We want to sell our pipe contractors a set for TIG welding girth joints on 14 inch pipe: two welding carriages on one guide ring, working on the same joint at once. One welder on site fits it. The pipe is 355.6 mm across with a wall of up to 19 mm, and the mill lets the diameter vary by 0.75 percent. There is 420 mm free all round the pipe wall and 550 mm of straight pipe on one side of the joint, not counting the hoses that run off to the power source. A carriage with its wire must stay under 15 kg and go on and off the ring in one piece with hand tools.

Either carriage must be able to go right round, at up to 200 mm/min on the pipe's surface, and must stay put if the power fails. The torch has to weave 16 mm wide, follow a seam that wanders 5 mm to either side, lift 35 mm clear and reach the root. The welder sets its angle by hand, 12 degrees forward or back. The ring may sit up to 30 mm from its proper place. Wire is 0.8 to 1.2 mm on 1 kg spools (100 mm across, 45 wide, 16 bore), fed at up to 2 m/min. It runs from our existing power source: 300 A DC with a high-voltage arc starter, 24 V motor outputs, 5 V for sensors, water at 3.5 bar and argon at 0.2 bar. Each carriage hangs on a safety line with a 12 mm shackle pin; allow for a jerk of 1.7 kN.

We expect 60 sets a year and want to make one for under 30,000 euros. We're a milling and turning shop with no foundry. No single tool may cost more than 5,000 euros, and two fitters do all the assembly.

**Design reasoning**

**What the joint asks of a carriage**

A carriage with wire and the pull of its hoses weighs about 13.3 kg, or 130 N. It meets this load in every direction as it goes round. The worst case for travel is the climb. With the centre of gravity outside the rails, cable drag and rolling loss, I estimate 8 N m at the driven axle, still to be tested. Two carriages on the same side try to turn the ring with about 2 × 130 N × 0.29 m = 75 N m.

**Decisions**

1. **A split ring with sprung joints.** The diameter may be 2.7 mm off, which moves each of the two joints by π × 2.7 / 2 = 4.2 mm. Each joint has a gap of 4.5 mm and stepped rail ends that stay lapped. Plain bolts would pull on the ring by whatever torque the welder gives them. Here each of the four M6 bolts is drawn hard against a steel sleeve, and only its die spring pulls: 72 N/mm × 8 mm = 580 N, or 270 to 880 N over the tolerance. At the least pull and a friction of 0.3, the feet hold 0.3 × 2π × 540 N × 0.178 m = 181 N m against the 75.

2. **Two rails on two layers of tube.** Torch and torch slide, about 2.6 kg, hang some 200 mm in front of the ring, which makes 5 N m. Rails 132 mm apart take that with about 40 N. One rail 30 mm wide would need about 170 N at its edges. The guide rollers reach 22 mm below the rails. One 25 mm tube under the rail would leave them 3 mm over the pipe; two leave 28 mm. The upper tube, at the joints a milled bar, is welded to the rails and the lower one is a screwed foot.

3. **Friction drive instead of a toothed ring.** Teeth would lose their pitch at a joint that moves by 4.2 mm, and a toothed hoop costs more. Ribbed polyurethane tyres run in ribbed rails instead. The driven axle must push with 8 N m / 23.8 mm = 336 N. Its two tyres are pressed on with 430 N each, so a plain tread would need a friction of 0.39. Ribs of 60 degrees double the flank force, and 0.20 is enough.

4. **Worms as the brake.** Each end of the driven axle has a 0.5 N m gear motor and a 25:1 worm set. Together they give 2 × 0.5 × 25 × 0.37 = 9.2 N m. The lead angle is 4.4 degrees, so the worm locks itself and no brake is needed. At 60 rpm the carriage does 60/25 × 23.8/236 × 2π × 178 mm = 270 mm/min on the pipe.

5. **Shoes that let go of the rail.** Four shoes hook two coned rollers each under the rails' outer bevels. Disc springs press each roller with 215 N and take up errors of the ring. One M6 screw draws a shoe back by 4.5 mm; the rail is free after 3.5. The carriage then lifts off whole.

6. **A long hand slide under a short driven one.** Two 10 mm rods give ±38 mm by hand for a misplaced ring. Above them the weave slide moves ±15 mm; 8 mm of weave and 5 mm of wander need 13. One driven axis for both would need a stroke of 86 mm. The weave unit and junction box stand over the tractor. Behind it, box and connector would reach about 670 mm from the joint, and there is 550.

7. **One motor unit for weave and arc gap.** A 1 N m gear motor on a pinion of 8 mm radius gives 125 N. The moving parts weigh about 3 kg, or 30 N if the pipe stands upright. A ball screw would put the 70 mm motor in line with the stroke, where the box stands. The arc gap slide has 66 mm: 41 up and 25 down.

8. **Wire feeder on the tractor's side.** A feeder at the power source would push soft wire through the whole length of the hoses. On top of the torch slide, which rises to 292 mm above the pipe, a feeder and spool 140 mm tall would reach about 430 mm; the limit is 420. On the side it reaches about 340. The motor gives the roll 1 N m / 12.5 mm = 80 N and about 2.5 m/min.

9. **Live parts behind laminate.** The brass torch body sits in a laminate shell, on a laminate block and plate. The feeder touches the live wire, so it stands on a plate of 8 mm laminate. Water runs through the torch body, and the 300 A conductor lies in the water return hose.

**Making 60 sets**

- Milled from 6061 stock: tractor base, axle blocks, bogie plates, shoes, housings, slides and boxes. At 120 carriages a year castings would not repay their patterns, and we have no foundry.
- Rails: a grooved 6063 profile, rolled soft to half hoops, aged, stepped at the ends, and hard anodised after welding.
- Tyres: moulded onto their hubs. The profile's die and this mould are the main special tools.
- Crossbars and feet: sawn square tube. Box lids, feeder covers, latch keepers and spool arms: laser cut.
- Axles and worm shafts: 42CrMo4, turned and ground. Guide rollers: 100Cr6, hardened and ground.
- Racks and pinions: steel, with cut teeth.
- Bought: gear motors, worm sets, bearings, profile rails, glands, connectors and torch consumables.

**Cables and hoses**

- One control cable enters the junction box, where a board fans it out to travel, weave and arc gap.
- The board sends the encoder signals on as RS-422.
- Hoses and feeder lead are gripped in a saddle behind the box, so the pull of their long run to the power source does not reach the torch.

**Assembly and service**

1. Weld the ring halves, drop in the swivel nuts, screw on the feet and bolt the halves round the pipe.
2. Build axles, bogies, weave unit and torch as units on the bench, so that two fitters can work side by side.
3. Join the axles to the base; add hand slide, weave unit, arc gap unit, torch and feeder.
4. Set the carriage on the ring, slide the bogies onto the axles, then fit cables and hoses.
5. For a change of tyre, take off the axle's end screw (on the driven axle it lies under a rubber cap, and the motor is unplugged as well) and the bogie's swivel screw; the bogie then comes off whole.

**Check against the brief**

- Carriage under 15 kg: met, 12.8 kg with wire.
- 420 mm round the pipe: met. Spool and hose arch reach about 340 mm; the arch may rise to about 380 with the torch.
- 550 mm beside the joint: met, 490 mm at the connector with the hand slide fully back. That leaves 60 mm for the plug of the cable to the power source. With the ring also 30 mm too far out it is 520 mm, so the plug must then come off before the slide is drawn fully back.
- Pipe tolerance: met for the fit, 4.2 mm of movement in a 4.5 mm gap. On the largest pipe the gap opens to 8.7 mm over half the rail's width; how rollers and tyres pass it is to be tested.
- Full turn: met, ±185 degrees. The other carriage must keep out of the way.
- 200 mm/min: met by the motors' rated speed, 270. The climbing torque has a margin of only 15 percent and is to be tested.
- Stays put without power: travel locks by its worms. Weave and arc gap rely on friction in their gearheads; to be tested.
- Weave and wander: met, ±15 mm for 13. Misplaced ring: met, ±38 mm for 30.
- Lift: met, 41 mm up for 35. Root: the slide goes 25 mm down for a wall of 19, but the gas cup's 14 mm nose and the wire nozzle then enter the groove; narrow grooves are to be tested.
- Torch angle: met, ±15 degrees for 12. With the wire side leaned down, the wire nozzle must first be raised on its hand slide to clear the pipe.
- Wire: met, about 2.5 m/min for 2 with the given spool; the roll's V groove takes 0.8 to 1.2 mm.
- Power source, water and gas: missed so far. The control cable ends in a coupling on the carriage, but the hoses and the feeder lead end bare in the model. The buyer has to name the power source's sockets for current, water, argon and wire feed before their ends can be chosen, and to say whether it has the eight motor outputs, 2 A peak each, that two carriages need. Cooling at 300 A is to be tested. So is the hold of laminate and encoder electronics against the arc starter, whose voltage the buyer must give.
- Safety line: met for the bar it hangs on. Its 14 mm hole takes the 12 mm pin, and it bends with 60 MPa at 1.7 kN, where 6061-T6 yields at about 240. The screws behind it are to be proof-loaded.
- On and off in one piece: on top of the pipe, with the hand slide drawn back, four screws do it; whether one welder can handle it, and close the ring alone, is to be tested. Missed for a carriage that is stuck lower down or sits on an upright pipe, as it would drop.
- 30,000 euros, the tool limit and two fitters for 60 sets: not costed. Parts, die and mould need quotes, and the fitters' hours per set an estimate, before release. Stock material, rails without teeth, one motor unit for two axes and only a few special tools help with cost and tools.

Weak spots I accept, all but the locked carriage and the drop under the pipe: both worms sit on one axle, so a dead motor locks the carriage until it is lifted off. A way to free the dead motor's worm from outside must be found first, and help for the other motor to reach the top, as it alone gives 4.6 N m of the 8 that the climb takes. Under the pipe its 12.8 kg would drop towards the welder when the last shoe lets go, until the safety line catches it. A carriage that still runs is therefore driven to the top of the pipe before its shoes are drawn back; there its tyres carry it, and the welder steadies it by the handle. The hand slide must first be drawn fully back: I estimate the centre of gravity some 50 mm in front of the ring's middle, but about 70 with the slide fully forward, and the front tyres stand at 66. One that is stuck lower down, or sits on an upright pipe, has no such rest. The set is not to be released without a lowering strap that takes the weight before the shoes are drawn back, tested by letting a carriage down from under the pipe. The model does not have this strap. The carriage's weight lies in front of the ring's middle, so a strap on the handle and the shackle alone would let it tip torch first. A further hold near the torch, the strap's way past the other carriage and a means to pay it out slowly have to be worked out. Tyres can creep, so travel is counted afresh for each pass. The torch slide passes the travel housing by only 1.3 mm with all slides at their ends. Another pipe size needs another ring and other shoes.

design.py (build123d, millimetres) builds the pieces and their assembly, and ends with product, the parts list, where each made piece names the folder of its shop programs. Its other words: bodies: what moves as one, the first standing still; joins: how the copies of a body hold; joints: a tree, each at 0 in the pose drawn; stops: copies that meet at the end of a range; loops: pins that close a linkage; couples: gears, screws, belts and cables; followers: pushed along until they touch; springs: their two ends; cables: drawn only; order: each copy with the way it comes from, and how far; show: about six seconds of the product at work; stands: false if it is held, hung or bolted down; mounted: what a wall, door or bench holds; yearly: how many are made in a year; spec: the ratings, loads, sizes and flows of such a product; drives: what moves each axis; tools: tool points with their payload; harnesses: wires and cables with their ends, holds and runs, cut to length; tolerances: datums, sizes and fits that matter, by piece. Part 1 of 5:

FILE: design.py
"""Orbital TIG pipe welder: two weld heads on one split guide ring.

Y runs along the pipe from the joint to the ring. In a head Z is radial and X tangential.
A block is three spans (from, to) in the frame that its group of sizes names.
"""
from collections import defaultdict
from functools import cache
from math import acos, asin, cos, degrees, hypot, pi, radians, sin, sqrt, tan

from build123d import *


X, Y, Z = Vector(1, 0, 0), Vector(0, 1, 0), Vector(0, 0, 1)
SIDES = (1, -1)


def both(half, middle=0):
    return (middle - half, middle + half)


# Fasteners: ISO 261 pitches, ISO 273 clearance holes, head diameter and key of ISO 4762
TORCH_THREAD, TORCH_CORE = 7.94, 6.9  # 5/16-24 UNF, the thread of TIG collet bodies and back caps
PITCH = {2: 0.4, 3: 0.5, 4: 0.7, 5: 0.8, 6: 1.0, TORCH_THREAD: 1.058, 8: 1.25, 10: 1.5, 16: 1.5}
CLEAR = {2: 2.4, 3: 3.4, 4: 4.5, 5: 5.5, 6: 6.6}
CBORE = {3: 6.5, 4: 7.8, 5: 9.5, 6: 11}
CAP_HEAD = {2: (3.8, 1.5), 3: (5.5, 2.5), 4: (7, 3), 5: (8.5, 4), 6: (10, 5)}
SMALL_KEY = {3: 2, 4: 2.5, 5: 3, 6: 4}
CSK = 2.24  # ISO 10642 head, in diameters
LEAD = 0.4  # lead-in chamfer
DOWEL_D, DOWEL_L, DOWEL_HOLE = 4, 16, 3.98  # m6 pins, pressed
FLOAT = 0.3  # play of a seat in which a rod is lined up before its screw is drawn tight
INSERT, INSERT_SUNK = {4: (6, 7), 5: (8, 6.5), 6: (10, 12)}, 0.5  # steel inserts for the screws that are worked daily: outer thread, length
DISC_D, DISC_BORE, DISC_SEAT, DISCS = 12.5, 6.2, 12.7, 7  # DIN 2093 disc springs, stacked in turn
DISC_FREE = 0.85

# Pipe and guide ring; frame: the pipe's axis, midway between the rails
AXIS_Z, PIPE_R, PIPE_WALL, PIPE_Y = 433.2, 177.8, 19, (-300, 620)  # a short length of the pipe
SEAM_HALF, SEAM_DEEP = 7, 4  # the bevel is nearly filled
RING_Y = 256
HEAD_ANGLE = {"upper": -21, "lower": 125}
DRIVE_SIDE = {"upper": 1, "lower": -1}
TUBE, TUBE_WALL, TUBE_HALF = 25, 2, 76
FOOT_SCREW_Y, KEY_HOLE, RIVET_NUT = 42, 8.5, (6, 10)
STATIONS = (38, 69, 111, 142)
JOINT_ANGLE = 6.5
JOINT_GAP, RAIL_LAP, LAP_GAP = 4.5, 2.5, 0.5  # a pipe 2.7 under or over size (API 5L) moves each joint by 4.2; the stepped rail ends stay lapped
RAIL_W, RAIL_T, RAIL_Y, RAIL_BEVEL, BEVEL_SLOPE = 30, 8, 66, 3, 0.5
RAIL_IN = hypot(PIPE_R + 2 * TUBE, TUBE / 2)
RAIL_OUT = RAIL_IN + RAIL_T
RAIL_OVERRUN = degrees(RAIL_LAP / RAIL_OUT)
RIB_PITCH, RIB_GROOVES, RIB_TIP, RIB_ROOT = 4, 7, 0.5, 1.1  # 60 degree vees, from the pitch line; the tyre's ribs wedge in the rail's grooves
JOINT_BAR = ((-20.5, TUBE / 2), both(RAIL_Y - RAIL_W / 2), (0, 29))
JOINT_BOLT_Y, JOINT_BOLT_Z, JOINT_BOLT_L, JOINT_SEAT_X = 26, 14, 70, -15.5
# A joint bolt is drawn hard against its sleeve, so its spring alone pulls on the ring: 580 N, and 270 to 880 N over the pipe's tolerance.
# The rail then bears 49 MPa at most, and the feet hold 180 N m at least against the 75 N m of both heads.
JOINT_SLEEVE, JOINT_SPRING, JOINT_SPRING_FREE = (6.2, 8, 50), (8.4, 15.6, 30), 38  # bore, outside, fitted length
JOINT_SLOT, JOINT_SEAT, JOINT_CHANNEL = 8.6, 16.5, 17.5
SWIVEL_NUT_D, SWIVEL_NUT_L, SWIVEL_NUT_FLAT = 12, 22, 4.5
JOINT_PIN_D, JOINT_PIN_R, JOINT_PIN_HALF, JOINT_PIN_HOLES = 8, 213, 18, (7.98, 8.2)  # pressed in one bar, sliding in the other
RING_PLATE_ARC, RING_PLATE_HALF, RING_PLATE_T = 18, 60, 1.5

# Axles; frame: the middle of an axle, X away from the tractor
TYRE_R, HUB_R, TYRE_SQUEEZE = 24.4, 18, 0.6  # pitch radius; the springs of two guide rollers squeeze a tyre with 430 N
AXLE_X, AXLE_D, AXLE_MID_D = 85, 10, 12
AXLE_R = RAIL_OUT + TYRE_R - TYRE_SQUEEZE
BOGIE_ANGLE = degrees(asin(AXLE_X / AXLE_R))
TRAVEL, ROLLING = 185, RAIL_OUT / (TYRE_R - TYRE_SQUEEZE)  # degrees each way; turns of a wheel in an orbit
AXLE_Z = sqrt(AXLE_R**2 - AXLE_X**2)
AXLE_BLOCK = ((-26, 14), both(48), (-13, 26))
AXLE_LEDGE_X, AXLE_WINDOW = -39, ((-14.5, 30), both(32))
AXLE_BLOCK_HOLES, AXLE_COLLAR, COLLAR_Y = [(y, 8) for y in both(22)], (22, 10), 26.5
B6800, B7000, B688, B686, B625 = (10, 19, 5), (10, 26, 8), (8, 16, 5), (6, 13, 5), (5, 16, 5)  # ball bearings: bore, outside, width
F4_10M, F6_12M, HK0608 = (4, 10, 4), (6, 12, 4.5), (6, 10, 8)  # thrust ball bearings and a needle bearing
NEEDLES = (12, 1.5, 0.5)  # count, diameter, wall of the cup
AXLE_SEAT, BOGIE_SEAT, NEEDLE_SEAT, WASHER_T = B6800[1] - 0.02, B7000[1] - 0.02, HK0608[1] - 0.02, 1.6  # pressed seats
HUB_Y, HUB_NOSE_R = (48, 91), 7.5
KEY_W, KEY_SEAT, KEYWAY_TO, HUB_KEY_L, WHEEL_KEY_L = 3, 3.2, 6.4, 20, 16  # DIN 6885
TOP_BAR = ((-26, 14), both(84), (26, 34))
TOP_BAR_SCREWS = [(-18, y) for y in both(24)]
TIE_Z = 30
QUADRANT_R, QUADRANT_T, QUADRANT_SCREW_X = (26, 36), 8, 8
QUADRANT_HOLES = (64, 80)  # degrees from upright, beside the drive housing; the second serves the smallest rings
HANDLE_X, HANDLE_HALF, HANDLE_D, HANDLE_BEND = -4, 50, 10, 20
HANDLE_H = {"upper": 80, "lower": 55}
CLAMP_Y, CLAMP_Z = 40, 19
COUPLER_X, COUPLER_Z, COUPLER_HALF, COUPLER_D, COUPLER_TOP = 8, 44, 11, 12, 7
LEAD_CLIP_X, LEAD_CLIP_Y = -24, 70
EYE_Y, EYE_D, EYE_WIRE = 38, 20, 3  # a cable guide, on the coupler's axis: the plug passes through it
TETHER_AT, TETHER_D = (0, 4), 14  # the hole for a safety line's shackle; a snatch of 1.7 kN bends the feeder bar with 60 MPa
FEEDER_Y = 56
FEEDER_BRACKET = ((-10, 26), both(22), (34, 50))
FEEDER_BRACKET_SCREWS = [(2, y) for y in both(7)]
FEEDER_BOLT_Y, FEEDER_BOLT_Z, FEEDER_LEG_Z = 15, 29, 23

# Tractor base; frame: midway between the axles
BASE = (both(59), both(48), (-5, 14))
BASE_POCKET = (both(44), both(34), (-2, 14))
BASE_SCREW_X, BASE_SCREW_Y = 52, 36
ROD_X, ROD_Z, ROD_D, COARSE = 34, 5, 10, 38

# Bogies and travel drives; frame: on the axle at the bogie plate's inner face, Y outward, Z radial
BOGIE_Y, BOGIE_T, BOGIE_R, BOGIE_SKIRT = 84, 15, 36, -17
TONGUE_HALF, PILOT_H, TIE_ARC, TIE_SINK = 14.5, 2, 116, 3
HOUSING_SCREWS = [(7, -30), (-7, -30), (-27.5, -11)]
SHOE = (both(BOGIE_R), (-4, 37.5), (-53.5, -38))
LATCH_Z, LATCH_L, LATCH_FLANGE, LATCH_SEAT = -45, 35, (13.5, 1.4), 36
SHOE_DRAW = 4.5  # the latch screw draws the shoe back so far; the rail is free after 3.5
SHOE_PIN_X, SHOE_PIN, SHOE_BUSH, SHOE_STOP_Y = 9.5, (6, 32), (8, 12), 29  # diameter and length of each
KEEPER_HALF, KEEPER_T, KEEPER_SCREW_X = 22, 1.5, 18
ROLLER_Y, ROLLER_R, ROLLER_FLANGE_R, ROLLER_FLANGE, ROLLER_H = 4.5, 6.5, 11, 1.5, 8
ROLLER_LEAN = 7  # each stem points at the pipe's axis, so that its cone rolls along the rail's bevel
ROLLER_OVERHANG = (RAIL_Y + RAIL_W / 2 - RAIL_BEVEL) - (BOGIE_Y + ROLLER_Y - ROLLER_FLANGE_R)
ROLLER_ORBIT = RAIL_IN - ROLLER_FLANGE - ROLLER_OVERHANG * BEVEL_SLOPE  # from the pipe's axis to a roller's underside
ROLLER_X, ROLLER_Z = ROLLER_ORBIT * sin(radians(ROLLER_LEAN)), ROLLER_ORBIT * cos(radians(ROLLER_LEAN)) - AXLE_R
ROLLER_DISC_T, ROLLER_STACK = 0.5, 4.7  # 215 N a roller; 0.3 of wear or of error in the ring changes it by a fifth
ROLLER_SEAT, ROLLER_SPOT_FACE = -F6_12M[2] - ROLLER_STACK, -17.7  # along the stem: the shoe's faces for the springs and for the clip
ROLLER_CLIP, ROLLER_GROOVE, ROLLER_STEM = (5, 11, 0.7), (-19, -18.2), 20.5  # DIN 6799; it stands 0.5 clear of the shoe while the roller bears
HOUSING = ((-32.5, 15.5), (0, 28), (-37, 18))  # from the plate's outer face
HOUSING_RELIEF = (5.5, -9, -25)  # depth, top and foot of the slope: the arc gap slide passes with the cross slides drawn right in
# A matched worm set of module 1: its lead of 4.4 degrees locks itself, and 4 N m press the throated wheel's flanks with 360 MPa
WHEEL_TEETH, WHEEL_D, WHEEL_W, WORM_D, WORM_X, WORM_Y = 25, 27.6, 10, 13, -19, 14
CHAMBER_D, CHAMBER_DEEP, END_CAP, GREASE_SCREW = 28.5, 20, (13, 4.5), (10.5, 5)  # the end cap lies flush over the axle's screw
WORM_HALF, WORM_HUB, WORM_PIN, WORM_PIN_Z = 6, (10, -11), 2, -8.5
WORM_BEARINGS_Z, WORM_SHOULDER, WORM_TOP, WORM_SOCKET = (-16.5, 8.7), -16.8, 13.9, 5.5
THRUST_FLOOR = WORM_SHOULDER - F4_10M[2]
WHEEL_Y = BOGIE_Y + BOGIE_T + WORM_Y
AXLE_END = {"drive": WHEEL_Y + WHEEL_W / 2 - 0.5, "idler": HUB_Y[1] + B7000[2] - 0.5}
WHEEL_KEY_Y = AXLE_END["drive"] - WHEEL_KEY_L / 2
MOTOR_PLATE_Z, TRAVEL_MOTOR_D, TRAVEL_PCD, TRAVEL_BOSS = (18, 21), 22, 18, 10
TRAVEL_SHAFT, SHAFT_FLAT = (4, 12), 0.5
# In the upper head's gear motors a coreless motor of 16 x 26 stands beside the gears: 5.4 mN m x 150 x 0.66 = 0.53 N m
FOLDED_MOTOR, LONG_MOTOR = (34, 18), (61, 0)  # length, and distance from the output to the motor's axis
PLATE_SCREWS, HEAD_RELIEF = [(-28.5, y) for y in both(10, WORM_Y)], (6, 3.5)
CAP_SCREWS, CAP_SCREW_SUNK = [(11.5, y) for y in both(10, WORM_Y)], 15
CAP_H, CAP_BORE, CAP_LEAD_Z, SPACER_H, CAP_DISH = 36, 23, 26, 30, (20, 0.4)

# Coarse slide, weave unit and junction box; frame: the slide plate's top at the weave case's front
SLIDE_Y, SLIDE_Z = 130, AXLE_Z + 23
SLIDE_PLATE = (both(46), (-10, 224), (-8, 0))
ROD_BLOCK = (both(43), (0, 12), (-8, 10))  # about the rods' axes
ROD_SEAT, ROD_THREAD, ROD_BLOCK_SCREW_X = 6, 13, 16
ROD_FREE = BASE[1][1] + COARSE
WEAVE = 15
WEAVE_CASE = (both(44), (0, 72), (0, 44))
CASE_SCREWS = [(0, 12), (0, 60)]
SHAFT_X, SHAFT_Z, SHAFT_D, SHAFT_SEAT = 26, 14, 10, 5
BUSH_D, BUSH_SEAT, BUSH_L, WIPER_L = 19, 19.03, 55, 7
MODULE, BACKLASH, PINION_TEETH, PINION_HUB, PINION_Z = 0.8, 0.1, 20, (8, 16), (16, 24)  # from the motor's face
PINION_R = MODULE * PINION_TEETH / 2
PINION_HUB_D, RACK, WEAVE_TEETH = 13.5, 10, both(WEAVE + 6)
RACK_SEAT, RACK_PLAY, TAIL_SEAT = 2, 0.08, 3  # the rack's ends lie in slots, and the tail bar sits on the shafts
RACK_WIPER, RACK_ROUND = (18, 4), 37  # the rack's front end is turned round, and runs through a seal
WEAVE_MOTOR = (25, 44)
WEAVE_RACK_Y = (-WEAVE - RACK_SEAT - WEAVE_MOTOR[1], WEAVE_CASE[1][1] + WEAVE + RACK_SEAT - WEAVE_MOTOR[1])
FLANGE_T, FLANGE, FLANGE_SCREWS = 6, (both(15), both(28)), [(-2, v) for v in both(22)]
FLANGE_PIN, FLANGE_PINS = (3, 10), [(-2, v) for v in both(15.5)]  # they set the depth of the mesh
WEAVE_RACK_X = WEAVE_MOTOR[0] - PINION_R + MODULE - RACK / 2
WEAVE_RACK_Z = WEAVE_CASE[2][1] + FLANGE_T - sum(PINION_Z) / 2
SERVO_D, SERVO_L, SERVO_BOSS, SERVO_PCD, SERVO_SHAFT = 28, 68, 12, 22, (6, 22)
SERVO_LEAD = (18.5, -24)
SERVO_CAP_D, SERVO_CAP_L, SERVO_CAP_END, CAP_SCREW_Z = 36, 26, 2, 20
YOKE = ((-40, 38), (-30, -WEAVE), (2, 44))
YOKE_SCREWS = [(-32, 29), (0, 14)]
YOKE_COVER, YOKE_COVER_AT, YOKE_COVER_SCREWS = (26, 28, 7), (-28.5, 18), [(u, v) for u in both(8.5) for v in both(9.5)]
TAIL_BAR = (both(33), (WEAVE_CASE[1][1] + WEAVE, WEAVE_CASE[1][1] + WEAVE + 8), (4, 37))
SIDE_PLATE, SIDE_PLATE_AT, SIDE_PLATE_PITCH, SPARE_HOLES_Z = (30, 14, 2), (18, 14), 20, 26
BOX = (both(44), (72, 218), (0, 72))
BOX_WALL, BOX_STEP_Y, BOX_STEP_Z, LID_T = 4, 124, 62, 3
BOX_MOUTH, BOX_HATCH = (both(35), (0, 40)), (both(36), (132, 208))
BOX_SCREWS = [(x, y) for x in both(40) for y in (76.5, 213.5)]
LID_SCREWS = [(x, y) for x in both(40) for y in (128.5, 213.5)]
CONTROL_GLAND, AVC_GLAND = (22, 104), (-18, 94)
WEAVE_GROMMET, REAR_GLAND_X, REAR_GLAND_Z = (0, 50), 23, 44
ROCKER_AT, BUTTON_AT = (162, 46), (192, 36)
ROCKER_CUT, ROCKER_SUNK = (19.4, 13), 1.5  # it snaps into 2.5 of wall at most
BOARD, BOARD_AT, BOARD_HOLES = (56, 76, 1.6), (9, 168, 8), [(x, y) for x in both(23.5) for y in both(33.5)]
POT_AT, POT_L, POT_ROD_X, POT_SCREWS_Y = (-24.5, 116, 7), 52, -7, (12, 40)
EARTH_AT = (6, BOX_HATCH[1][1], 65)  # this spot, the box's foot and the plate under it are masked from the anodising
SADDLE = ((-20, 0), (0, 83), both(10))  # from the box's rear face
SADDLE_Z, SADDLE_BOLTS, SADDLE_SCREWS_Y = 62, [(-15.5, 3), (-7.5, 3)], (16, 78)
SADDLE_GAP = 0.6
SADDLE_SEATS = {"feeder": (7.5, 8), "torch": (31, 22), "control": (60, 26)}  # place and diameter
BUNDLE_D, BUNDLE_BARE = 16, 22  # the taped hoses, and how far their conduit stands back from the saddle's middle
BUSH_SQUEEZE, BUSH_FLANGE = {"feeder": 0.4, "torch": 0.6}, (1.5, 2)  # a sixth of the rubber's wall, once the cap lands on the connector

# Arc gap unit; frame: the slide's front face, level with the motor
AVC_Y, AVC_Z, AVC_RANGE = 64, SLIDE_Z + 75, (-25, 41)  # the lower end is for the root of a deep bevel
AVC_SLIDE = (both(50), (0, 36), (-94, 85))
AVC_WALL, AVC_FRONT, AVC_CORNER, AVC_ROUND = 4, 10, 8, 5
AVC_NOTCH_Y, AVC_NOTCH_Z, AVC_RAMP = 18, (-58, 42), 10
AVC_HOLES_Z = (72, 59.5, 41, 28.5, 16, -10, -22.5, -35, -54, -66.5)
AVC_RAIL_X, AVC_RAIL_Z, AVC_RAIL_L, AVC_RAIL_PITCH = -24, -8, 150, 25
CARRIAGE_Z, CARRIAGE_HOLES = both(18), [(x, z) for x in both(10) for z in both(7.5)]
AVC_BASE = ((-43, 38), (23, 36), (-73, 50))
AVC_MOTOR_Y = 34
AVC_MOTOR_X = AVC_BASE[0][1] + FLANGE_T
AVC_RACK_X, AVC_RACK_Z, AVC_RACK_SCREWS_Z = AVC_MOTOR_X - sum(PINION_Z) / 2, (-64, 48), (-59, 43)
AVC_RACK_Y = AVC_MOTOR_Y - PINION_R + MODULE - RACK / 2
AVC_TEETH = (-AVC_RANGE[1] - 8, -AVC_RANGE[0] + 8)
AVC_STOP, AVC_CLIP = (8, 18), (-18, 42)

# Torch; frame: on the tungsten, level with the lead pivot
TORCH_Z, LEAD_RANGE, TILT_RANGE = AVC_Z - 100, 15, 10
TORCH_BRACKET = (both(15), (56, AVC_Y), (-15, 54))
LEAD_PIN_Z = -10
INSULATOR = (both(55), (48, 56), (-15, 23))
TILT_BLOCK = (both(14), (34, 48), (-14, 23))
TILT_Y, TILT_Z, TONGUE_W, TONGUE_H = 40.5, 15, 12, 14  # the clamp holds 3 N m; torch, positioner and hoses ask 0.7
SHELL, SHELL_ROUND = (both(14), (-14, 29), (-10, 25)), (2, 6.5)  # outside and inside corners
SHELL_WING = ((0, 28), (9, 29))  # it carries the wire positioner, so that the wire tilts with the torch
TORCH_BODY = (both(11.5), (-11.5, 26.5), (-7, 24))
WATER_X, WATER_Y, WATER_Z, GAS_Z, PASSAGE = 6.5, (-6.5, 20.5), 13, 5, 3
TORCH_PORTS = [(4.8, WATER_Y[1]), (-6, WATER_Y[1]), (-1, 12.5)]  # power and water return, water supply, gas
# Each hose comes with its end crimped on, and is screwed into the body while the lid is slid back
HOSE_D, FERRULE_WALL, HOSE_END = (9, 7, 6), 0.6, (5, 15)  # top of the hexagon and of the ferrule
POWER_FITTING, HOSE_FITTING = (TORCH_THREAD, 6, 10, 3.5), (5, 4, 7, 2.5)  # thread, its length, flats, bore: 26 mm2 of water-cooled copper for 300 A
BOOT_Y, BOOT_D, BOOT_BORE, BOOT_H = 19, 28, 25, 52
TORCH_LID_Z, NECK_BORE, NECK_H, LID_PLUG_Y, TORCH_LID_SCREWS = 27, 22, 25, 7, [(x, 3) for x in both(8.3)]
GASKET_T, CUP_D, CUP_L, BACK_CAP_D, BACK_CAP_TOP = 4, 25, 38, 9.4, 127
COLLET_Z, CAP_THREAD = (-14.4, 11), 8
CAP_GLAND, CAP_RING, CAP_GROOVE = (9.55, 6.5), (7, 1.5), (7.15, (20, 22))  # the O-ring is squeezed by a fifth, wherever within 1.5 the collet grips
TUNGSTEN_D, TUNGSTEN_L, TIP_Z = 3.2, 175, -64

# Wire positioner; frame: on its rod, at the middle of the block, X away from the torch
POSITIONER_X, POSITIONER_Z, WIRE_TRIM = 62, 30, 5
POSITIONER = ((-18, 26), (-13, 30), both(36))
GUIDE_GROOVE = ((-18, -10), both(8))
ARM_WEB, ARM_BACK, ARM_TONGUE = (SHELL_WING[0][1] - POSITIONER_X, POSITIONER[0][0] - 0.2), (37, 43), (3, 24)
ARM_SCREWS_Z, CROSS_SCREW_Y = (0, 12), 18  # the screws in the torch's frame
LUG = ((-6.5, 20), both(7), both(6))
LIFT_SCREW_X, LIFT_PLUG_L = 14, 8
WIRE_ROD_D, WIRE_ROD_Z = 8, (-88, 52)
NOZZLE_Z, NOZZLE_ANGLE, NOZZLE_STEM, NOZZLE_D, NOZZLE_HALF = -78, 17, 5, 7, 50
NOZZLE_COLLAR = WIRE_TRIM + WIRE_ROD_D / 2 / cos(radians(NOZZLE_ANGLE)) + NOZZLE_D / 2 * tan(radians(NOZZLE_ANGLE))
NOZZLE_THREAD, CONDUIT_D, TIP_TAPER, TIP_BORE = 5, 5, 18, 30
FERRULE_L, FERRULE_THREAD, CONDUIT_SOCKET = 14, 4, 8
NOZZLE_REAR = FERRULE_L - NOZZLE_HALF
LIFT_SPRING = (6, 0.8)  # outside, wire

# Wire feeder; frame: on the roll's axis at the insulator's inner face, X outward, the wire leaves toward -Y
FEEDER_PLATE = ((0, 8), both(25), (-87, 22))
FEEDER_DROP = {"upper": 42, "lower": 78}  # 16 mm of laminate at least lie between the live gearbox and the earthed screws
FEED_GEARBOX = ((8, 36), both(22), both(20))
GEARBOX_HOLES, FEED_BLOCK_SCREWS = [(y, z) for z in both(13) for y in both(14)], [(9, -11), (-9, -11), (0, 14)]
GEARBOX_SCREWS = GEARBOX_HOLES[2:]  # the pair that is farther from the earthed bracket
FEED_BLOCK = ((36, 58), both(25), (-20, 60))
FEED_POCKET = ((42, 58), (-19, 20), (-16, 38))
FEED_COVER_T, FEED_COVER_SCREWS = 1.5, [(y, z) for y in both(22) for z in (-15, 55)]
FEED_COVER_WINDOWS = [((-12, 12), (7, 15)), ((7.5, 20.5), (18.5, 31.5))]  # over the roll's groove, and for the cam
ROLL_R, ROLL_X, WIRE_X, WIRE_D = 12.5, (43, 55), 51, 0.9
PRESSURE_PIVOT, PRESSURE_ARM, PRESSURE_LIFT = (-12, 27.5), ((42, 47.8), both(17.5), (15.5, 33)), 7.2
PRESSURE_SPRING, PRESSURE_SPRING_L, PRESSURE_THREAD = (45.5, 12), 20, 8  # the screw's head seats while the spring still has room for the cam's lift
CAM_AT, CAM_R, CAM_THROW, CAM_SCREW_L = (15.95, 23), 4, 3.4, 20  # a quarter turn lifts the roller by 1.5, and ends past centre on the pocket's wall
CAM_LEVER, CAM_LEDGE = ((59.8, 61.9), 50), (47, 14.2)
SPOOL_AT, SPOOL_D, SPOOL_W, SPOOL_BORE = (85, 72), 100, 45, 16  # D100 spool
SPOOL_ARM_X, SPOOL_ARM_W, SPOOL_ARM_SCREWS = (28, 36), 20, [(-16, 47), (0, 47)]
SPINDLE_FLANGE, SPINDLE_FLATS, SPINDLE_KEY = 5, (41, 49.5), 12  # the flats keep the spool from turning the knob, down to a width of 43 (ISO 544)
DRAG_D, FELT_T, KEYED_T, DRAG_SPRING = 28, 2, 1.5, (22, 5)
FEED_CAN, FEED_CAN_D, FEED_LEAD = (26, 110), 36, (24, -12, -26)
ROLL_GROOVE, ROLL_SCREW_Z, PRESSURE_COIL = 1, 3.8, (6.2, 1.2)  # a 60 degree V for wire of 0.8 to 1.2
GUIDE_HEAD, GUIDE_THREAD, GUIDE_NOSE, GUIDE_RELIEF = 10, 7, 16, 1.6

# Cable fittings
CABLE_D, CONTROL_D, GROMMET_HOLE = 4.3, 11, 7.5
CLIP_REACH, CLIP_Z, PLUG_L, GLAND_H, CONTROL_GLAND_H = 8, 3.5, 30, 12, 14
GLAND_THREAD = {8: 5, 16: 8}
CONNECTOR_Z, CONNECTOR_MOUTH = (-28, 28), 44  # the angled mouth faces along the pipe, so the umbilical leaves straight and its nut is free all round
ROCKER_DEEP, BUTTON_DEEP = 17, 16


# ---------------------------------------------------------------- features
def mid(span):
    return (span[0] + span[1]) / 2


def size(span):
    return span[1] - span[0]


def across(way, at):
    """The sketch plane square to a main direction: (x, y) across Z, (x, z) across Y, (y, z) across X."""
    return Plane.XY.offset(at) if way == Z else Plane.XZ.offset(-at) if way == Y else Plane.YZ.offset(at)


def pad(x, y, z, r=0, way=Z, mode=Mode.ADD):
    """A block over three spans; its edges along way are rounded to r."""
    u, v, w = (x, y, z) if way == Z else (x, z, y) if way == Y else (y, z, x)
    with BuildSketch(across(way, w[0])) as outline, Locations((mid(u), mid(v))):
        RectangleRounded(size(u), size(v), r) if r else Rectangle(size(u), size(v))
    extrude(outline.sketch, size(w), dir=way, mode=mode)


def pocket(x, y, z, r=0, way=Z):
    pad(x, y, z, r, way, Mode.SUBTRACT)


def turned(profile, at=(0, 0, 0), way=Z, mode=Mode.ADD):
    """Revolves a list of (radius, height) about the line through at."""
    across_axis = Plane(at, z_dir=way).x_dir
    with BuildSketch(Plane(at, x_dir=across_axis, z_dir=across_axis.cross(way))) as half:
        with BuildLine():
            Polyline(*profile, close=True)
        make_face()
    revolve(half.sketch, Axis(at, way), mode=mode)


def round_bar(d, span, at=(0, 0, 0), way=Z, bore=0, edge=0):
    r, (a, b) = d / 2, span
    skin = [(r - edge, a), (r, a + edge), (r, b - edge), (r - edge, b)] if edge else [(r, a), (r, b)]
    turned([(bore / 2, a), *skin, (bore / 2, b)], at, way)


def holes(points, way, d, depth, lead=0, point=False):
    """Plain holes from points along way, with a lead-in chamfer and a drill's point if asked for."""
    mouth = [(d / 2 + lead, 0), (d / 2, lead)] if lead else [(d / 2, 0)]
    for at in points:
        turned([(0, 0), *mouth, (d / 2, depth), (0, depth + point * d / 2 * tan(radians(20)))], at, way, Mode.SUBTRACT)


def counterbored(points, way, m, depth, sink):
    holes(points, way, CLEAR[m], depth)
    holes(points, way, CBORE[m], sink)


def countersunk(points, way, m, depth):
    holes(points, way, CLEAR[m], depth, lead=(CSK * m - CLEAR[m]) / 2)


def tapped(points, way, m, depth, blind=True, lead=0):
    """Threads at their major diameter; a blind one is drilled three pitches deeper."""
    holes(points, way, m, depth, lead)
    if blind:
        holes(points, way, m - PITCH[m], depth + 3 * PITCH[m], point=True)


def insert_seats(points, way, m, depth, point=False):
    """Blind holes, tapped for the steel inserts of screws of size m."""
    d, length = INSERT[m]
    tapped(points, way, d, length + INSERT_SUNK, blind=False)
    holes(points, way, d - PITCH[d], depth, point=point)


def reamed(points, way, d, depth):
    """Blind holes for pins; the drill goes on past the reamer."""
    holes(points, way, d, depth, LEAD)
    holes(points, way, round(d) - 0.25, depth + 3.2, point=True)


def gear_outline(teeth, plane):
    """An involute wheel of MODULE and 20 degrees, with a tooth on the plane's x axis."""
    pitch_r = MODULE * teeth / 2
    base_r, root_r, tip_r = pitch_r * cos(radians(20)), pitch_r - 1.25 * MODULE, pitch_r + MODULE

    def flank(r, tooth, side):
        roll = acos(min(base_r / r, 1))
        half = (pi * MODULE / 2 - BACKLASH) / (2 * pitch_r) + tan(radians(20)) - radians(20) - tan(roll) + roll
        angle = 2 * pi * tooth / teeth + side * half
        return (r * cos(angle), r * sin(angle))

    with BuildSketch(plane) as outline:
        with BuildLine():
            for k in range(teeth):
                for side in SIDES:
                    ThreePointArc(*(flank(r, k, side) for r in (base_r, pitch_r, tip_r)))
                Line(flank(tip_r, k, -1), flank(tip_r, k, 1))
                Polyline(flank(base_r, k, 1), flank(root_r, k, 1), flank(root_r, k + 1, -1), flank(base_r, k + 1, -1))
        make_face()
    return outline.sketch


def rack_gaps(span):
    """The middles of a rack's gaps within span; one lies at 0."""
    return [k * pi * MODULE for k in range(int(span[0] / (pi * MODULE)), int(span[1] / (pi * MODULE)) + 1)]


def rack_teeth(span):
    """Cuts the gaps into the +X face of a RACK square bar that lies along Y."""
    line, slope = RACK / 2 - MODULE, tan(radians(20))
    with BuildSketch(Plane.XY.offset(-RACK / 2)) as gaps, Locations([(line, y) for y in rack_gaps(span)]):
        Polygon(*[(x, side * (pi * MODULE / 4 + x * slope)) for x, side in ((-1.25 * MODULE, -1), (MODULE, -1), (MODULE, 1), (-1.25 * MODULE, 1))], align=None)
    extrude(gaps.sketch, RACK, dir=Z, mode=Mode.SUBTRACT)


def vees(wide, narrow):
    """(height over the pitch line, place across the rail) round the vees that rail and tyre share."""
    middles = [(k - (RIB_GROOVES - 1) / 2) * RIB_PITCH for k in range(RIB_GROOVES)]
    return [(h, y + side * (RIB_PITCH / 4 + h * tan(radians(30)))) for y in middles for h, side in ((wide, -1), (-narrow, -1), (-narrow, 1), (wide, 1))]


def on_circle(pcd, angles=(45, 135, 225, 315)):
    return [(pcd / 2 * cos(radians(a)), pcd / 2 * sin(radians(a))) for a in angles]


# ---------------------------------------------------------------- pipe and guide ring
def make_pipe():
    with BuildPart() as p:
        round_bar(2 * PIPE_R, PIPE_Y, way=Y, bore=2 * (PIPE_R - PIPE_WALL))
        turned([(PIPE_R, -SEAM_HALF), (PIPE_R - SEAM_DEEP, 2 - SEAM_HALF), (PIPE_R - SEAM_DEEP, SEAM_HALF - 2), (PIPE_R, SEAM_HALF)], way=Y, mode=Mode.SUBTRACT)
    return p.part


def rail_section():
    """(height, width) of the rail: bevels for the guide rollers below, ribs for the tyres on top."""
    w, bevel, top = RAIL_W / 2, RAIL_BEVEL * BEVEL_SLOPE, RAIL_T + RIB_TIP
    return [(0, w - RAIL_BEVEL), (0, RAIL_BEVEL - w), (bevel, -w), (top, -w), *[(RAIL_T + h, y) for h, y in vees(RIB_TIP, RIB_ROOT)], (top, w), (bevel, w)]


def make_rail():
    with BuildPart() as p:
        with BuildSketch(Plane.XY.rotated((0, -RAIL_OVERRUN - 90, 0))):
            Polygon(*[(RAIL_IN + h, y) for h, y in rail_section()], align=None)
        revolve(axis=Axis.Y, revolution_arc=180 + 2 * RAIL_OVERRUN)
        for side in SIDES:
            pocket((-RAIL_T, RAIL_LAP + JOINT_GAP), both(RAIL_W / 2, side * (RAIL_W - LAP_GAP) / 2), both(RAIL_W, side * RAIL_IN))
    return p.part


def square_tube():
    pad(both(TUBE / 2), both(TUBE_HALF), (0, TUBE))
    pocket(both(TUBE / 2 - TUBE_WALL), both(TUBE_HALF), (TUBE_WALL, TUBE - TUBE_WALL))


def foot_screws():
    return [(0, y, TUBE) for y in both(FOOT_SCREW_Y)]


def make_crossbar():
    with BuildPart() as p:
        square_tube()
        holes(foot_screws(), -Z, CLEAR[4], TUBE)
        holes(foot_screws(), -Z, KEY_HOLE, TUBE_WALL)
    return p.part


def make_foot():
    with BuildPart() as p:
        square_tube()
        holes(foot_screws(), -Z, RIVET_NUT[0], TUBE_WALL)
    return p.part


def joint_bar():
    top = JOINT_BAR[2][1]
    pad(*JOINT_BAR)
    pad(both(TUBE / 2), both(TUBE_HALF), (0, TUBE))
    with BuildSketch() as webs:
        with Locations([(-TUBE / 2 - 2, side * (JOINT_BAR[1][1] + 2)) for side in SIDES]):
            Rectangle(5, 5)
        with Locations([(-TUBE / 2 - 4.5, side * (JOINT_BAR[1][1] + 4.5)) for side in SIDES]):
            Circle(4.5, mode=Mode.SUBTRACT)
    extrude(webs.sketch, TUBE)
    holes([(x, y, top) for x, y, _ in foot_screws()], -Z, CLEAR[4], top)
    holes([(x, y, top) for x, y, _ in foot_screws()], -Z, KEY_HOLE, top - TUBE)


def joint_bolt_line():
    """Where a joint bolt's spring bears in the slotted bar, and its direction: square to the tapped bar."""
    to_slotted = (Rot(0, JOINT_ANGLE, 0) * Pos(0, 0, PIPE_R + TUBE)).inverse() * Rot(0, -JOINT_ANGLE, 0) * Pos(0, 0, PIPE_R + TUBE)
    start = (to_slotted * Pos(0, 0, JOINT_BOLT_Z)).position
    way = start - (to_slotted * Pos(1, 0, JOINT_BOLT_Z)).position
    return start + way * ((JOINT_SEAT_X - start.X) / way.X), way


def joint_pin_line():
    """The middle of the ring's joint as a bar sees it, and the way into that bar."""
    to_bar = (Rot(0, JOINT_ANGLE, 0) * Pos(0, 0, PIPE_R + TUBE)).inverse()
    middle = (to_bar * Pos(0, 0, JOINT_PIN_R)).position
    return middle, (to_bar * Pos(1, 0, JOINT_PIN_R)).position - middle


def swivel_nut_x():
    """The nut's axis in the tapped bar."""
    seat = (Rot(0, 2 * JOINT_ANGLE, 0) * Pos(0, 0, PIPE_R + TUBE) * Pos(joint_bolt_line()[0])).position
    return JOINT_SLEEVE[2] + SWIVEL_NUT_FLAT - JOINT_SPRING[2] - seat.X


def make_tapped_joint_blank():
    """Its threads are two swivel nuts, which the foot shuts in; the bolts swing up out of the slots with them."""
    x, _, z = JOINT_BAR
    wall = swivel_nut_x() - SWIVEL_NUT_FLAT
    with BuildPart() as p:
        joint_bar()
        for y in both(JOINT_BOLT_Y):
            pocket((x[0] - 10, x[1] - 2), both(JOINT_SLOT / 2, y), (JOINT_BOLT_Z - JOINT_SLEEVE[1] / 2, z[1]), 3.2)
            pocket((wall, wall + SWIVEL_NUT_D + 0.2), both(SWIVEL_NUT_L / 2 + 3.2, y), (0, JOINT_BOLT_Z + SWIVEL_NUT_D / 2 + 0.2), 3.2)
    return p.part


def make_tapped_joint_bar():
    (middle, way), blank = joint_pin_line(), make_tapped_joint_blank()
    with BuildPart() as p:
        add(blank)
        reamed([middle], way, JOINT_PIN_HOLES[0], JOINT_PIN_HALF)
    return p.part


def make_swivel_nut_blank():
    with BuildPart() as p:
        round_bar(SWIVEL_NUT_D, both(SWIVEL_NUT_L / 2), edge=LEAD)
    return p.part


def make_swivel_nut():
    blank = make_swivel_nut_blank()
    with BuildPart() as p:
        add(blank)
        pocket((SWIVEL_NUT_FLAT, SWIVEL_NUT_D), both(SWIVEL_NUT_D), both(SWIVEL_NUT_L))
        tapped([(SWIVEL_NUT_FLAT, 0, 0)], -X, 6, SWIVEL_NUT_D, blind=False)
    return p.part


def make_pocketed_joint_bar():
    x, _, z = JOINT_BAR
    with BuildPart() as p:
        joint_bar()
        for y in both(JOINT_BOLT_Y):
            pocket((JOINT_SEAT_X + 1, TUBE), both(JOINT_CHANNEL / 2, y), (JOINT_BOLT_Z, z[1]), 3.2)
            pocket(x, both(JOINT_SLOT / 2, y), (JOINT_BOLT_Z - JOINT_SLEEVE[1] / 2, z[1]))
    return p.part


def make_slotted_joint_bar():
    (seat, way), (middle, pin_way), blank = joint_bolt_line(), joint_pin_line(), make_pocketed_joint_bar()
    with BuildPart() as p:
        add(blank)
        for y in both(JOINT_BOLT_Y):
            holes([seat + Y * y], -way, JOINT_SEAT, JOINT_SPRING_FREE)
        holes([middle], pin_way, JOINT_PIN_HOLES[1], JOINT_PIN_HALF + JOINT_GAP, point=True)
    return p.part


def make_ring_plate():
    with BuildPart() as p:
        with BuildSketch(Plane.XY.rotated((0, -RING_PLATE_ARC / 2, 0))), Locations((RAIL_IN - RING_PLATE_T / 2, 0)):
            Rectangle(RING_PLATE_T, 2 * RING_PLATE_HALF)
        revolve(axis=Axis.Y, revolution_arc=RING_PLATE_ARC)
        holes([(RAIL_IN, y, 0) for y in both(FOOT_SCREW_Y)], -X, CLEAR[4], 2 * RING_PLATE_T)
    return p.part


# ---------------------------------------------------------------- tractor
def make_tractor_base():
    x, y, z = BASE
    with BuildPart() as p:
        pad(x, y, z)
        pocket(*BASE_POCKET, 4.5)
        holes([(u, y[0], ROD_Z) for u in both(ROD_X)], Y, ROD_D + 0.03, size(y), LEAD)
        counterbored([(u, v, z[1]) for u in both(BASE_SCREW_X) for v in both(BASE_SCREW_Y)], -Z, 5, size(z), 6)
        holes([(u, 0, z[0]) for u in both(BASE_SCREW_X)], Z, DOWEL_D + 0.03, size(z), LEAD)
    return p.part


def make_axle_block():
    x, y, z = AXLE_BLOCK
    ledge, screw_x = (z[0], BASE[2][0]), BASE_SCREW_X - AXLE_X
    with BuildPart() as p:
        pad(x, y, z)
        pad((AXLE_LEDGE_X, x[0]), y, ledge)
        pocket(*AXLE_WINDOW, z, 4.2)
        for side in SIDES:
            holes([(0, side * y[1], 0)], -side * Y, AXLE_SEAT, y[1], LEAD)
        tapped([(u, v, z[1]) for u, v in TOP_BAR_SCREWS], -Z, 5, 10)
        tapped([(screw_x, v, ledge[1]) for v in both(BASE_SCREW_Y)], -Z, 5, size(ledge), blind=False)
        holes([(screw_x, 0, ledge[0])], Z, DOWEL_HOLE, size(ledge), LEAD)
        tapped([(x[0], CLAMP_Y, CLAMP_Z)], X, 5, 12, blind=False)
        holes([(x[1], CLAMP_Y, CLAMP_Z)], -X, CLEAR[5], size(x) - 12)
        holes([(AXLE_WINDOW[0][0], v, w) for v, w in AXLE_BLOCK_HOLES], -X, 6, AXLE_WINDOW[0][0] - x[0])
    return p.part


def keyseat(y, length):
    with BuildSketch(Plane.XY.offset(KEY_SEAT)) as slot, Locations((0, y)):
        SlotOverall(length, KEY_W, rotation=90)
    extrude(slot.sketch, AXLE_D, mode=Mode.SUBTRACT)


def axle(end):
    round_bar(AXLE_D, both(end), way=Y, edge=LEAD)
    round_bar(AXLE_MID_D, both(HUB_Y[0] - B6800[2]), way=Y)
    for side in SIDES:
        keyseat(side * RAIL_Y, HUB_KEY_L)
        tapped([(0, side * end, 0)], -side * Y, 4, 9)


def make_drive_axle():
    with BuildPart() as p:
        axle(AXLE_END["drive"])
        for y in both(WHEEL_KEY_Y + KEY_W / 2):  # open at the ends: the keys go in after the bogies
            keyseat(y, WHEEL_KEY_L + KEY_W)
    return p.part


def make_idler_axle():
    with BuildPart() as p:
        axle(AXLE_END["idler"])
    return p.part


def keyed_bore(span):
    holes([(0, 0, span[0])], Z, AXLE_D + 0.02, size(span), LEAD)
    pocket((0, KEYWAY_TO), both(KEY_W / 2), span)


def make_wheel_hub():
    span = (HUB_Y[0] - RAIL_Y, HUB_Y[1] - RAIL_Y)
    with BuildPart() as p:
        round_bar(2 * HUB_NOSE_R, span)
        round_bar(2 * HUB_R, both(RAIL_W / 2))
        keyed_bore(span)
    return p.part


def make_tyre():
    root, w = TYRE_R - RIB_ROOT, RAIL_W / 2
    with BuildPart() as p:
        turned([(HUB_R, -w), (root, -w), *[(TYRE_R - h, z) for h, z in vees(RIB_ROOT, RIB_TIP)], (root, w), (HUB_R, w)])
    return p.part


def shoe_pins(y):
    return [(x, y, LATCH_Z) for x in both(SHOE_PIN_X)]


def make_bogie_plate():
    foot = SHOE[2][0]
    with BuildPart() as p:
        with BuildSketch(across(Y, 0)) as outline:
            with BuildLine():
                ThreePointArc((BOGIE_R, 0), (0, BOGIE_R), (-BOGIE_R, 0))
                Polyline((-BOGIE_R, 0), (-BOGIE_R, BOGIE_SKIRT), (-TONGUE_HALF, BOGIE_SKIRT), (-TONGUE_HALF, foot),
                         (TONGUE_HALF, foot), (TONGUE_HALF, BOGIE_SKIRT), (BOGIE_R, BOGIE_SKIRT), (BOGIE_R, 0))
            make_face()
            fillet(outline.vertices().filter_by_position(Axis.Y, BOGIE_SKIRT - 1, BOGIE_SKIRT + 1), 4.2)
        extrude(amount=BOGIE_T, dir=Y)
        round_bar(CHAMBER_D - 0.04, (BOGIE_T, BOGIE_T + PILOT_H), way=Y)
        holes([(0, 0, 0)], Y, 21, BOGIE_T)
        holes([(0, BOGIE_T + PILOT_H, 0)], -Y, BOGIE_SEAT, PILOT_H + B7000[2], LEAD)
        for width, depth in ((CLEAR[4], BOGIE_T), (CBORE[4], TIE_SINK)):  # the bogie swivels to suit the ring's diameter
            with BuildSketch(across(Y, BOGIE_T)):
                with BuildLine(mode=Mode.PRIVATE):
                    arc = CenterArc((0, 0), TIE_Z, 90 - TIE_ARC / 2, TIE_ARC)
                SlotArc(arc, width)
            extrude(amount=depth, dir=-Y, mode=Mode.SUBTRACT)
        counterbored({(side * x, 0, z) for x, z in HOUSING_SCREWS for side in SIDES}, Y, 4, BOGIE_T, 5)
        tapped([(0, BOGIE_T, LATCH_Z)], -Y, INSERT[6][0], BOGIE_T, blind=False)
        holes(shoe_pins(BOGIE_T), -Y, SHOE_PIN[0] - 0.02, BOGIE_T, LEAD)
    return p.part


def roller_posts():
    """The frames of a shoe's two rollers: on the roller's underside, Z along its stem, X toward the shoe's middle."""
    return [Pos(0, ROLLER_Y, 0) * Rot(0, 0, turn) * Pos(-ROLLER_X, 0, ROLLER_Z) * Rot(0, -ROLLER_LEAN, 0) for turn in (0, 180)]


def make_roller_shoe_blank():
    x, y, z = SHOE
    with BuildPart() as p:
        pad(x, y, z, 6)
        pocket(both(TONGUE_HALF + 3.5), (y[0] - 5, BOGIE_T), z, 3.2)
        pocket(both(LATCH_FLANGE[0] / 2 + 0.25), (LATCH_SEAT, y[1]), z)
        holes([(0, y[1], LATCH_Z)], -Y, CLEAR[6], y[1] - BOGIE_T)
        holes(shoe_pins(BOGIE_T), Y, *SHOE_BUSH, LEAD)
        holes(shoe_pins(y[1]), -Y, SHOE_PIN[0] + 0.2, y[1] - BOGIE_T)
        holes(shoe_pins(y[1]), -Y, SHOE_BUSH[0] + 0.2, y[1] - SHOE_STOP_Y)
        tapped([(u, y[1], LATCH_Z) for u in both(KEEPER_SCREW_X)], -Y, 3, 7.5)
    return p.part


def make_roller_shoe():
    blank, through = make_roller_shoe_blank(), size(SHOE[2])
    with BuildPart() as p:
        add(blank)
        for post in map(Plane, roller_posts()):
            seat, spot_face = (post.origin + post.z_dir * z for z in (ROLLER_SEAT, ROLLER_SPOT_FACE))
            holes([seat], post.z_dir, DISC_SEAT, through)
            holes([spot_face], -post.z_dir, DISC_SEAT, through)
            holes([spot_face], post.z_dir, NEEDLE_SEAT, through, LEAD)
    return p.part


def keeper_holes():
    return [((0, 0), CAP_HEAD[6][0] + 0.5), *[((x, 0), CLEAR[3]) for x in both(KEEPER_SCREW_X)]]


def make_latch_keeper():
    """Shuts in the flange of the latch screw, which so moves the shoe both ways"""
    with BuildPart() as p:
        pad(both(KEEPER_HALF), both(SHOE[2][1] - LATCH_Z), (0, KEEPER_T), 2)
        for at, d in keeper_holes():
            holes([(*at, 0)], Z, d, KEEPER_T)
    return p.part


def roller_skin():
    cone_top = ROLLER_FLANGE + (ROLLER_FLANGE_R - ROLLER_R) * BEVEL_SLOPE
    return [(ROLLER_FLANGE_R - LEAD, 0), (ROLLER_FLANGE_R, LEAD), (ROLLER_FLANGE_R, ROLLER_FLANGE), (ROLLER_R, cone_top), (ROLLER_R, ROLLER_H)]


def make_guide_roller():
    """The bevel's push passes through the middle of the needle bearing on the stem."""
    stem, groove, (low, high) = HK0608[0] / 2 - 0.005, ROLLER_CLIP[0] / 2, ROLLER_GROOVE
    with BuildPart() as p:
        turned([(0, -ROLLER_STEM), (stem - LEAD, -ROLLER_STEM), (stem, LEAD - ROLLER_STEM), (stem, low), (groove, low), (groove, high), (stem, high), (stem, 0), *roller_skin(), (0, ROLLER_H)])
    return p.part


def top_bar(half, end_screws):
    x, _, z = TOP_BAR
    pad(x, both(half), z)
    countersunk([(u, v, z[1]) for u, v in TOP_BAR_SCREWS], -Z, 5, size(z))
    for side in SIDES:
        tapped([(u, side * half, TIE_Z) for u in end_screws], -side * Y, 4, 11)

def make_handle_bar():
    z = TOP_BAR[2]
    with BuildPart() as p:
        top_bar(TOP_BAR[1][1] - QUADRANT_T, both(QUADRANT_SCREW_X))
        countersunk([(HANDLE_X, y, z[0]) for y in both(HANDLE_HALF)], Z, 5, size(z))
        tapped([(COUPLER_X, 0, z[1]), *[(LEAD_CLIP_X + CLIP_REACH, y, z[1]) for y in both(LEAD_CLIP_Y)]], -Z, 3, size(z), blind=False)
        tapped([(COUPLER_X, y, z[1]) for y in both(EYE_Y)], -Z, 4, size(z), blind=False)
    return p.part


def make_feeder_bar():
    z = TOP_BAR[2]
    with BuildPart() as p:
        top_bar(TOP_BAR[1][1], [0])
        for face, way in zip(z, (Z, -Z)):
            holes([(*TETHER_AT, face)], way, TETHER_D, size(z), 1)
        tapped([(x, y - FEEDER_Y, z[1]) for x, y in FEEDER_BRACKET_SCREWS], -Z, 5, size(z), blind=False)
    return p.part


def swivel_clamp(angle, y):
    return (TIE_Z * sin(radians(angle)), y, TIE_Z * cos(radians(angle)))


def make_swivel_quadrant():
    """Brings the swivel clamp of a drive bogie out beside its housing; it fits either end of the handle bar."""
    start = degrees(asin(QUADRANT_SCREW_X / mid(QUADRANT_R)))
    with BuildPart() as p:
        with BuildSketch(across(Y, -QUADRANT_T / 2)):
            with BuildLine(mode=Mode.PRIVATE):
                arc = CenterArc((0, 0), mid(QUADRANT_R), 90 - QUADRANT_HOLES[1], QUADRANT_HOLES[1] + start)
            SlotArc(arc, size(QUADRANT_R))
        extrude(amount=QUADRANT_T, dir=Y)
        for side in SIDES:
            countersunk([(x, side * QUADRANT_T / 2, TIE_Z) for x in both(QUADRANT_SCREW_X)], -side * Y, 4, QUADRANT_T)
        tapped([swivel_clamp(angle, QUADRANT_T / 2) for angle in QUADRANT_HOLES], -Y, 4, QUADRANT_T, blind=False)
    return p.part


def make_handle(height=HANDLE_H["upper"]):
    with BuildPart() as p:
        with BuildLine() as path:
            FilletPolyline((0, -HANDLE_HALF, 0), (0, -HANDLE_HALF, height), (0, HANDLE_HALF, height), (0, HANDLE_HALF, 0), radius=HANDLE_BEND)
        with BuildSketch(), Locations((0, -HANDLE_HALF)):
            Circle(HANDLE_D / 2)
        sweep(path=path.wire())
        tapped([(0, y, 0) for y in both(HANDLE_HALF)], Z, 5, 10)
    return p.part


def make_low_handle():
    return make_handle(HANDLE_H["lower"])


def worm_seats():
    """For the two radial bearings, which are set in retaining compound; the shaft floats in them between its thrust bearings."""
    return [bearing[1] + 0.02 for bearing in (B688, B686)]


def make_right_drive_housing():
    x, y, z = HOUSING
    (upper, lower), (relief, top, foot) = worm_seats(), HOUSING_RELIEF
    with BuildPart() as p:
        with BuildSketch(across(Y, 0)) as outline:
            Polygon((x[0] + relief, z[0]), (x[1], z[0]), (x[1], z[1]), (x[0], z[1]), (x[0], top), (x[0] + relief, foot), align=None)
        extrude(outline.sketch, size(y), dir=Y)
        holes([(0, 0, 0)], Y, CHAMBER_D, CHAMBER_DEEP, LEAD)
        holes([(0, 0, 0)], Y, END_CAP[0], size(y))
        for d, floor in ((TRAVEL_PCD + 4.5, z[1] - 2.5), (upper, -WORM_HALF - 1), (lower, WORM_BEARINGS_Z[0]), (F4_10M[1] + 0.2, THRUST_FLOOR), (6, THRUST_FLOOR - 1)):
            holes([(WORM_X, WORM_Y, z[1])], -Z, d, z[1] - floor)
        pocket((x[0] - 10, ROLLER_FLANGE_R - ROLLER_X), (0, ROLLER_Y + ROLLER_FLANGE_R + SHOE_DRAW + 0.5 - BOGIE_T), (z[0] - 10, ROLLER_Z + ROLLER_H + 1.5), 3.2, Y)
        tapped([(GREASE_SCREW[0], y[1], GREASE_SCREW[1])], -Y, 3, y[1] - CHAMBER_DEEP, blind=False)
        tapped([(u, 0, w) for u, w in HOUSING_SCREWS], Y, 4, 7)
        tapped([(u, v, z[1]) for u, v in PLATE_SCREWS], -Z, 3, 6)
        tapped([(u, v, z[1]) for u, v in CAP_SCREWS], -Z, 3, 8)
    return p.part


def make_left_drive_housing():
    right = make_right_drive_housing()
    with BuildPart() as p:
        mirror(right, Plane.YZ)
    return p.part


def make_motor_plate():
    x, y, _ = HOUSING
    z = (0, size(MOTOR_PLATE_Z))
    with BuildPart() as p:
        pad(x, y, z)
        holes([(WORM_X, WORM_Y, z[1])], -Z, TRAVEL_BOSS + 0.03, 1.7, LEAD)
        holes([(WORM_X, WORM_Y, z[1])], -Z, TRAVEL_SHAFT[0] + 1, z[1])
        holes([(WORM_X, v, z[1]) for v in both(TRAVEL_PCD / 2, WORM_Y)], -Z, CLEAR[2], z[1])
        holes([(u, v, z[1]) for u, v in PLATE_SCREWS + CAP_SCREWS], -Z, CLEAR[3], z[1])
    return p.part


def make_drive_cap():
    x, y, _ = HOUSING
    with BuildPart() as p:
        pad(x, y, (0, CAP_H), 1.5)
        with BuildSketch(), Locations((WORM_X + FOLDED_MOTOR[1] / 2, WORM_Y)):
            SlotCenterToCenter(FOLDED_MOTOR[1], CAP_BORE)
        extrude(amount=CAP_H - 1.5, mode=Mode.SUBTRACT)
        holes([(u, v, 0) for u, v in PLATE_SCREWS], Z, *HEAD_RELIEF)
        holes([(u, v, CAP_H) for u, v in CAP_SCREWS], -Z, CLEAR[3], CAP_H)
        holes([(u, v, CAP_H) for u, v in CAP_SCREWS], -Z, HEAD_RELIEF[0], CAP_SCREW_SUNK)
        holes([(mid(x), WORM_Y, CAP_H)], -Z, *CAP_DISH)
        tapped([(x[1], WORM_Y, CAP_LEAD_Z)], -X, 8, 7, blind=False)
        holes([(x[1], WORM_Y, CAP_LEAD_Z)], -X, 8 - PITCH[8], x[1])
    return p.part


def make_cap_spacer():
    x, y, _ = HOUSING
    with BuildPart() as p:
        pad(x, y, (0, SPACER_H))
        holes([(WORM_X, WORM_Y, 0)], Z, CAP_BORE, SPACER_H)
        holes([(u, v, 0) for u, v in PLATE_SCREWS], Z, *HEAD_RELIEF)
        holes([(u, v, 0) for u, v in CAP_SCREWS], Z, CLEAR[3], SPACER_H)
    return p.part


def worm_shaft_steps():
    """(diameter, span): thrust journal, seat of the worm and the lower bearing, collar, seat of the upper bearing."""
    return [(F4_10M[0] - 0.02, (THRUST_FLOOR, WORM_SHOULDER)), (B686[0] - 0.02, (WORM_SHOULDER, WORM_HALF)), (9.5, (WORM_HALF, WORM_BEARINGS_Z[1])), (B688[0] - 0.02, (WORM_BEARINGS_Z[1], WORM_TOP))]


def make_worm_shaft_blank():
    skin = [(d / 2, z) for d, span in worm_shaft_steps() for z in span]
    (tip, foot), (neck, top) = skin[0], skin[-1]
    with BuildPart() as p:
        turned([(0, foot), (tip - LEAD, foot), (tip, foot + LEAD), *skin[1:-1], (neck, top - LEAD), (neck - LEAD, top), (0, top)])
    return p.part


def make_worm_shaft():
    """It runs in bearings of its own; the motor's flatted shaft slides in its socket and gives only torque"""
    blank, r = make_worm_shaft_blank(), TRAVEL_SHAFT[0] / 2 + 0.03
    with BuildPart() as p:
        add(blank)
        holes([(0, 0, WORM_TOP)], -Z, TRAVEL_SHAFT[0] - 2 * SHAFT_FLAT, WORM_SOCKET + 2, SHAFT_FLAT + LEAD, point=True)
        with BuildSketch(across(Z, WORM_TOP)):
            Circle(r)
            with Locations((SHAFT_FLAT, 0)):
                Rectangle(2 * r, 3 * r, mode=Mode.INTERSECT)
        extrude(amount=-WORM_SOCKET, mode=Mode.SUBTRACT)
        holes([(0, -WORM_D / 2, WORM_PIN_Z)], Y, WORM_PIN, WORM_D)
    return p.part


def make_worm():
    with BuildPart() as p:
        round_bar(WORM_D, both(WORM_HALF), bore=B686[0], edge=LEAD)
        round_bar(WORM_HUB[0], (WORM_HUB[1], 0), bore=B686[0])
        holes([(0, -WORM_D / 2, WORM_PIN_Z)], Y, WORM_PIN, WORM_D)
    return p.part


def make_worm_wheel():
    span = (-WORM_Y, WHEEL_W / 2)
    with BuildPart() as p:
        round_bar(WHEEL_D, both(WHEEL_W / 2))
        Torus(-WORM_X, WORM_D / 2 + 0.1, mode=Mode.SUBTRACT)
        round_bar(2 * HUB_NOSE_R, span)
        keyed_bore(span)
    return p.part


# ---------------------------------------------------------------- coarse slide, weave unit, junction box
def rod_block_screws():
    """On the slide plate."""
    return [(x, RING_Y - SLIDE_Y + y) for x in both(ROD_BLOCK_SCREW_X) for y in both(ROD_FREE + mid(ROD_BLOCK[1]))]


def board_posts():
    return [(BOARD_AT[0] + x, BOARD_AT[1] + y) for x, y in BOARD_HOLES]


def pot_screws():
    return [(POT_AT[0], POT_AT[1] + y) for y in POT_SCREWS_Y]


def make_slide_plate():
    x, y, z = SLIDE_PLATE
    with BuildPart() as p:
        pad(x, y, z, 3)
        countersunk([(u, v, z[0]) for u, v in CASE_SCREWS], Z, 5, size(z))
        counterbored([(u, v, z[0]) for u, v in BOX_SCREWS], Z, 3, size(z), 4)
        tapped([(u, v, z[0]) for u, v in rod_block_screws()], Z, 5, size(z), blind=False)
        tapped([(u, v, z[0]) for u, v in board_posts() + pot_screws()], Z, 3, size(z), blind=False)
    return p.part


def make_rod_block():
    x, y, z = ROD_BLOCK
    with BuildPart() as p:
        pad(x, y, z, 2, Y)
        holes([(u, 0, 0) for u in both(ROD_X)], Y, ROD_D + FLOAT, ROD_SEAT, LEAD)
        holes([(u, 0, 0) for u in both(ROD_X)], Y, CLEAR[5], size(y))
        counterbored([(u, mid(y), z[0]) for u in both(ROD_BLOCK_SCREW_X)], Z, 5, size(z), 5.5)
    return p.part


def tapped_rod(d, span):
    round_bar(d, span, edge=LEAD)
    tapped([(0, 0, span[0])], Z, 5, ROD_THREAD)
    tapped([(0, 0, span[1])], -Z, 5, ROD_THREAD)


def make_coarse_rod():
    with BuildPart() as p:
        tapped_rod(ROD_D, both(ROD_FREE + ROD_SEAT))
    return p.part


def make_weave_shaft():
    with BuildPart() as p:
        tapped_rod(SHAFT_D, (YOKE[1][1] - SHAFT_SEAT, TAIL_BAR[1][0] + TAIL_SEAT))
    return p.part


def weave_motor_at():
    return Plane((*WEAVE_MOTOR, WEAVE_CASE[2][1] + FLANGE_T), x_dir=-X, z_dir=-Z).location


def flange_seat(motor_at, way):
    """Threads and dowel holes for a motor flange."""
    tapped([(motor_at * Pos(u, v, FLANGE_T)).position for u, v in FLANGE_SCREWS], way, 4, 7)
    reamed([(motor_at * Pos(u, v, FLANGE_T)).position for u, v in FLANGE_PINS], way, FLANGE_PIN[0] + 0.02, FLANGE_PIN[1] - FLANGE_T + 0.5)
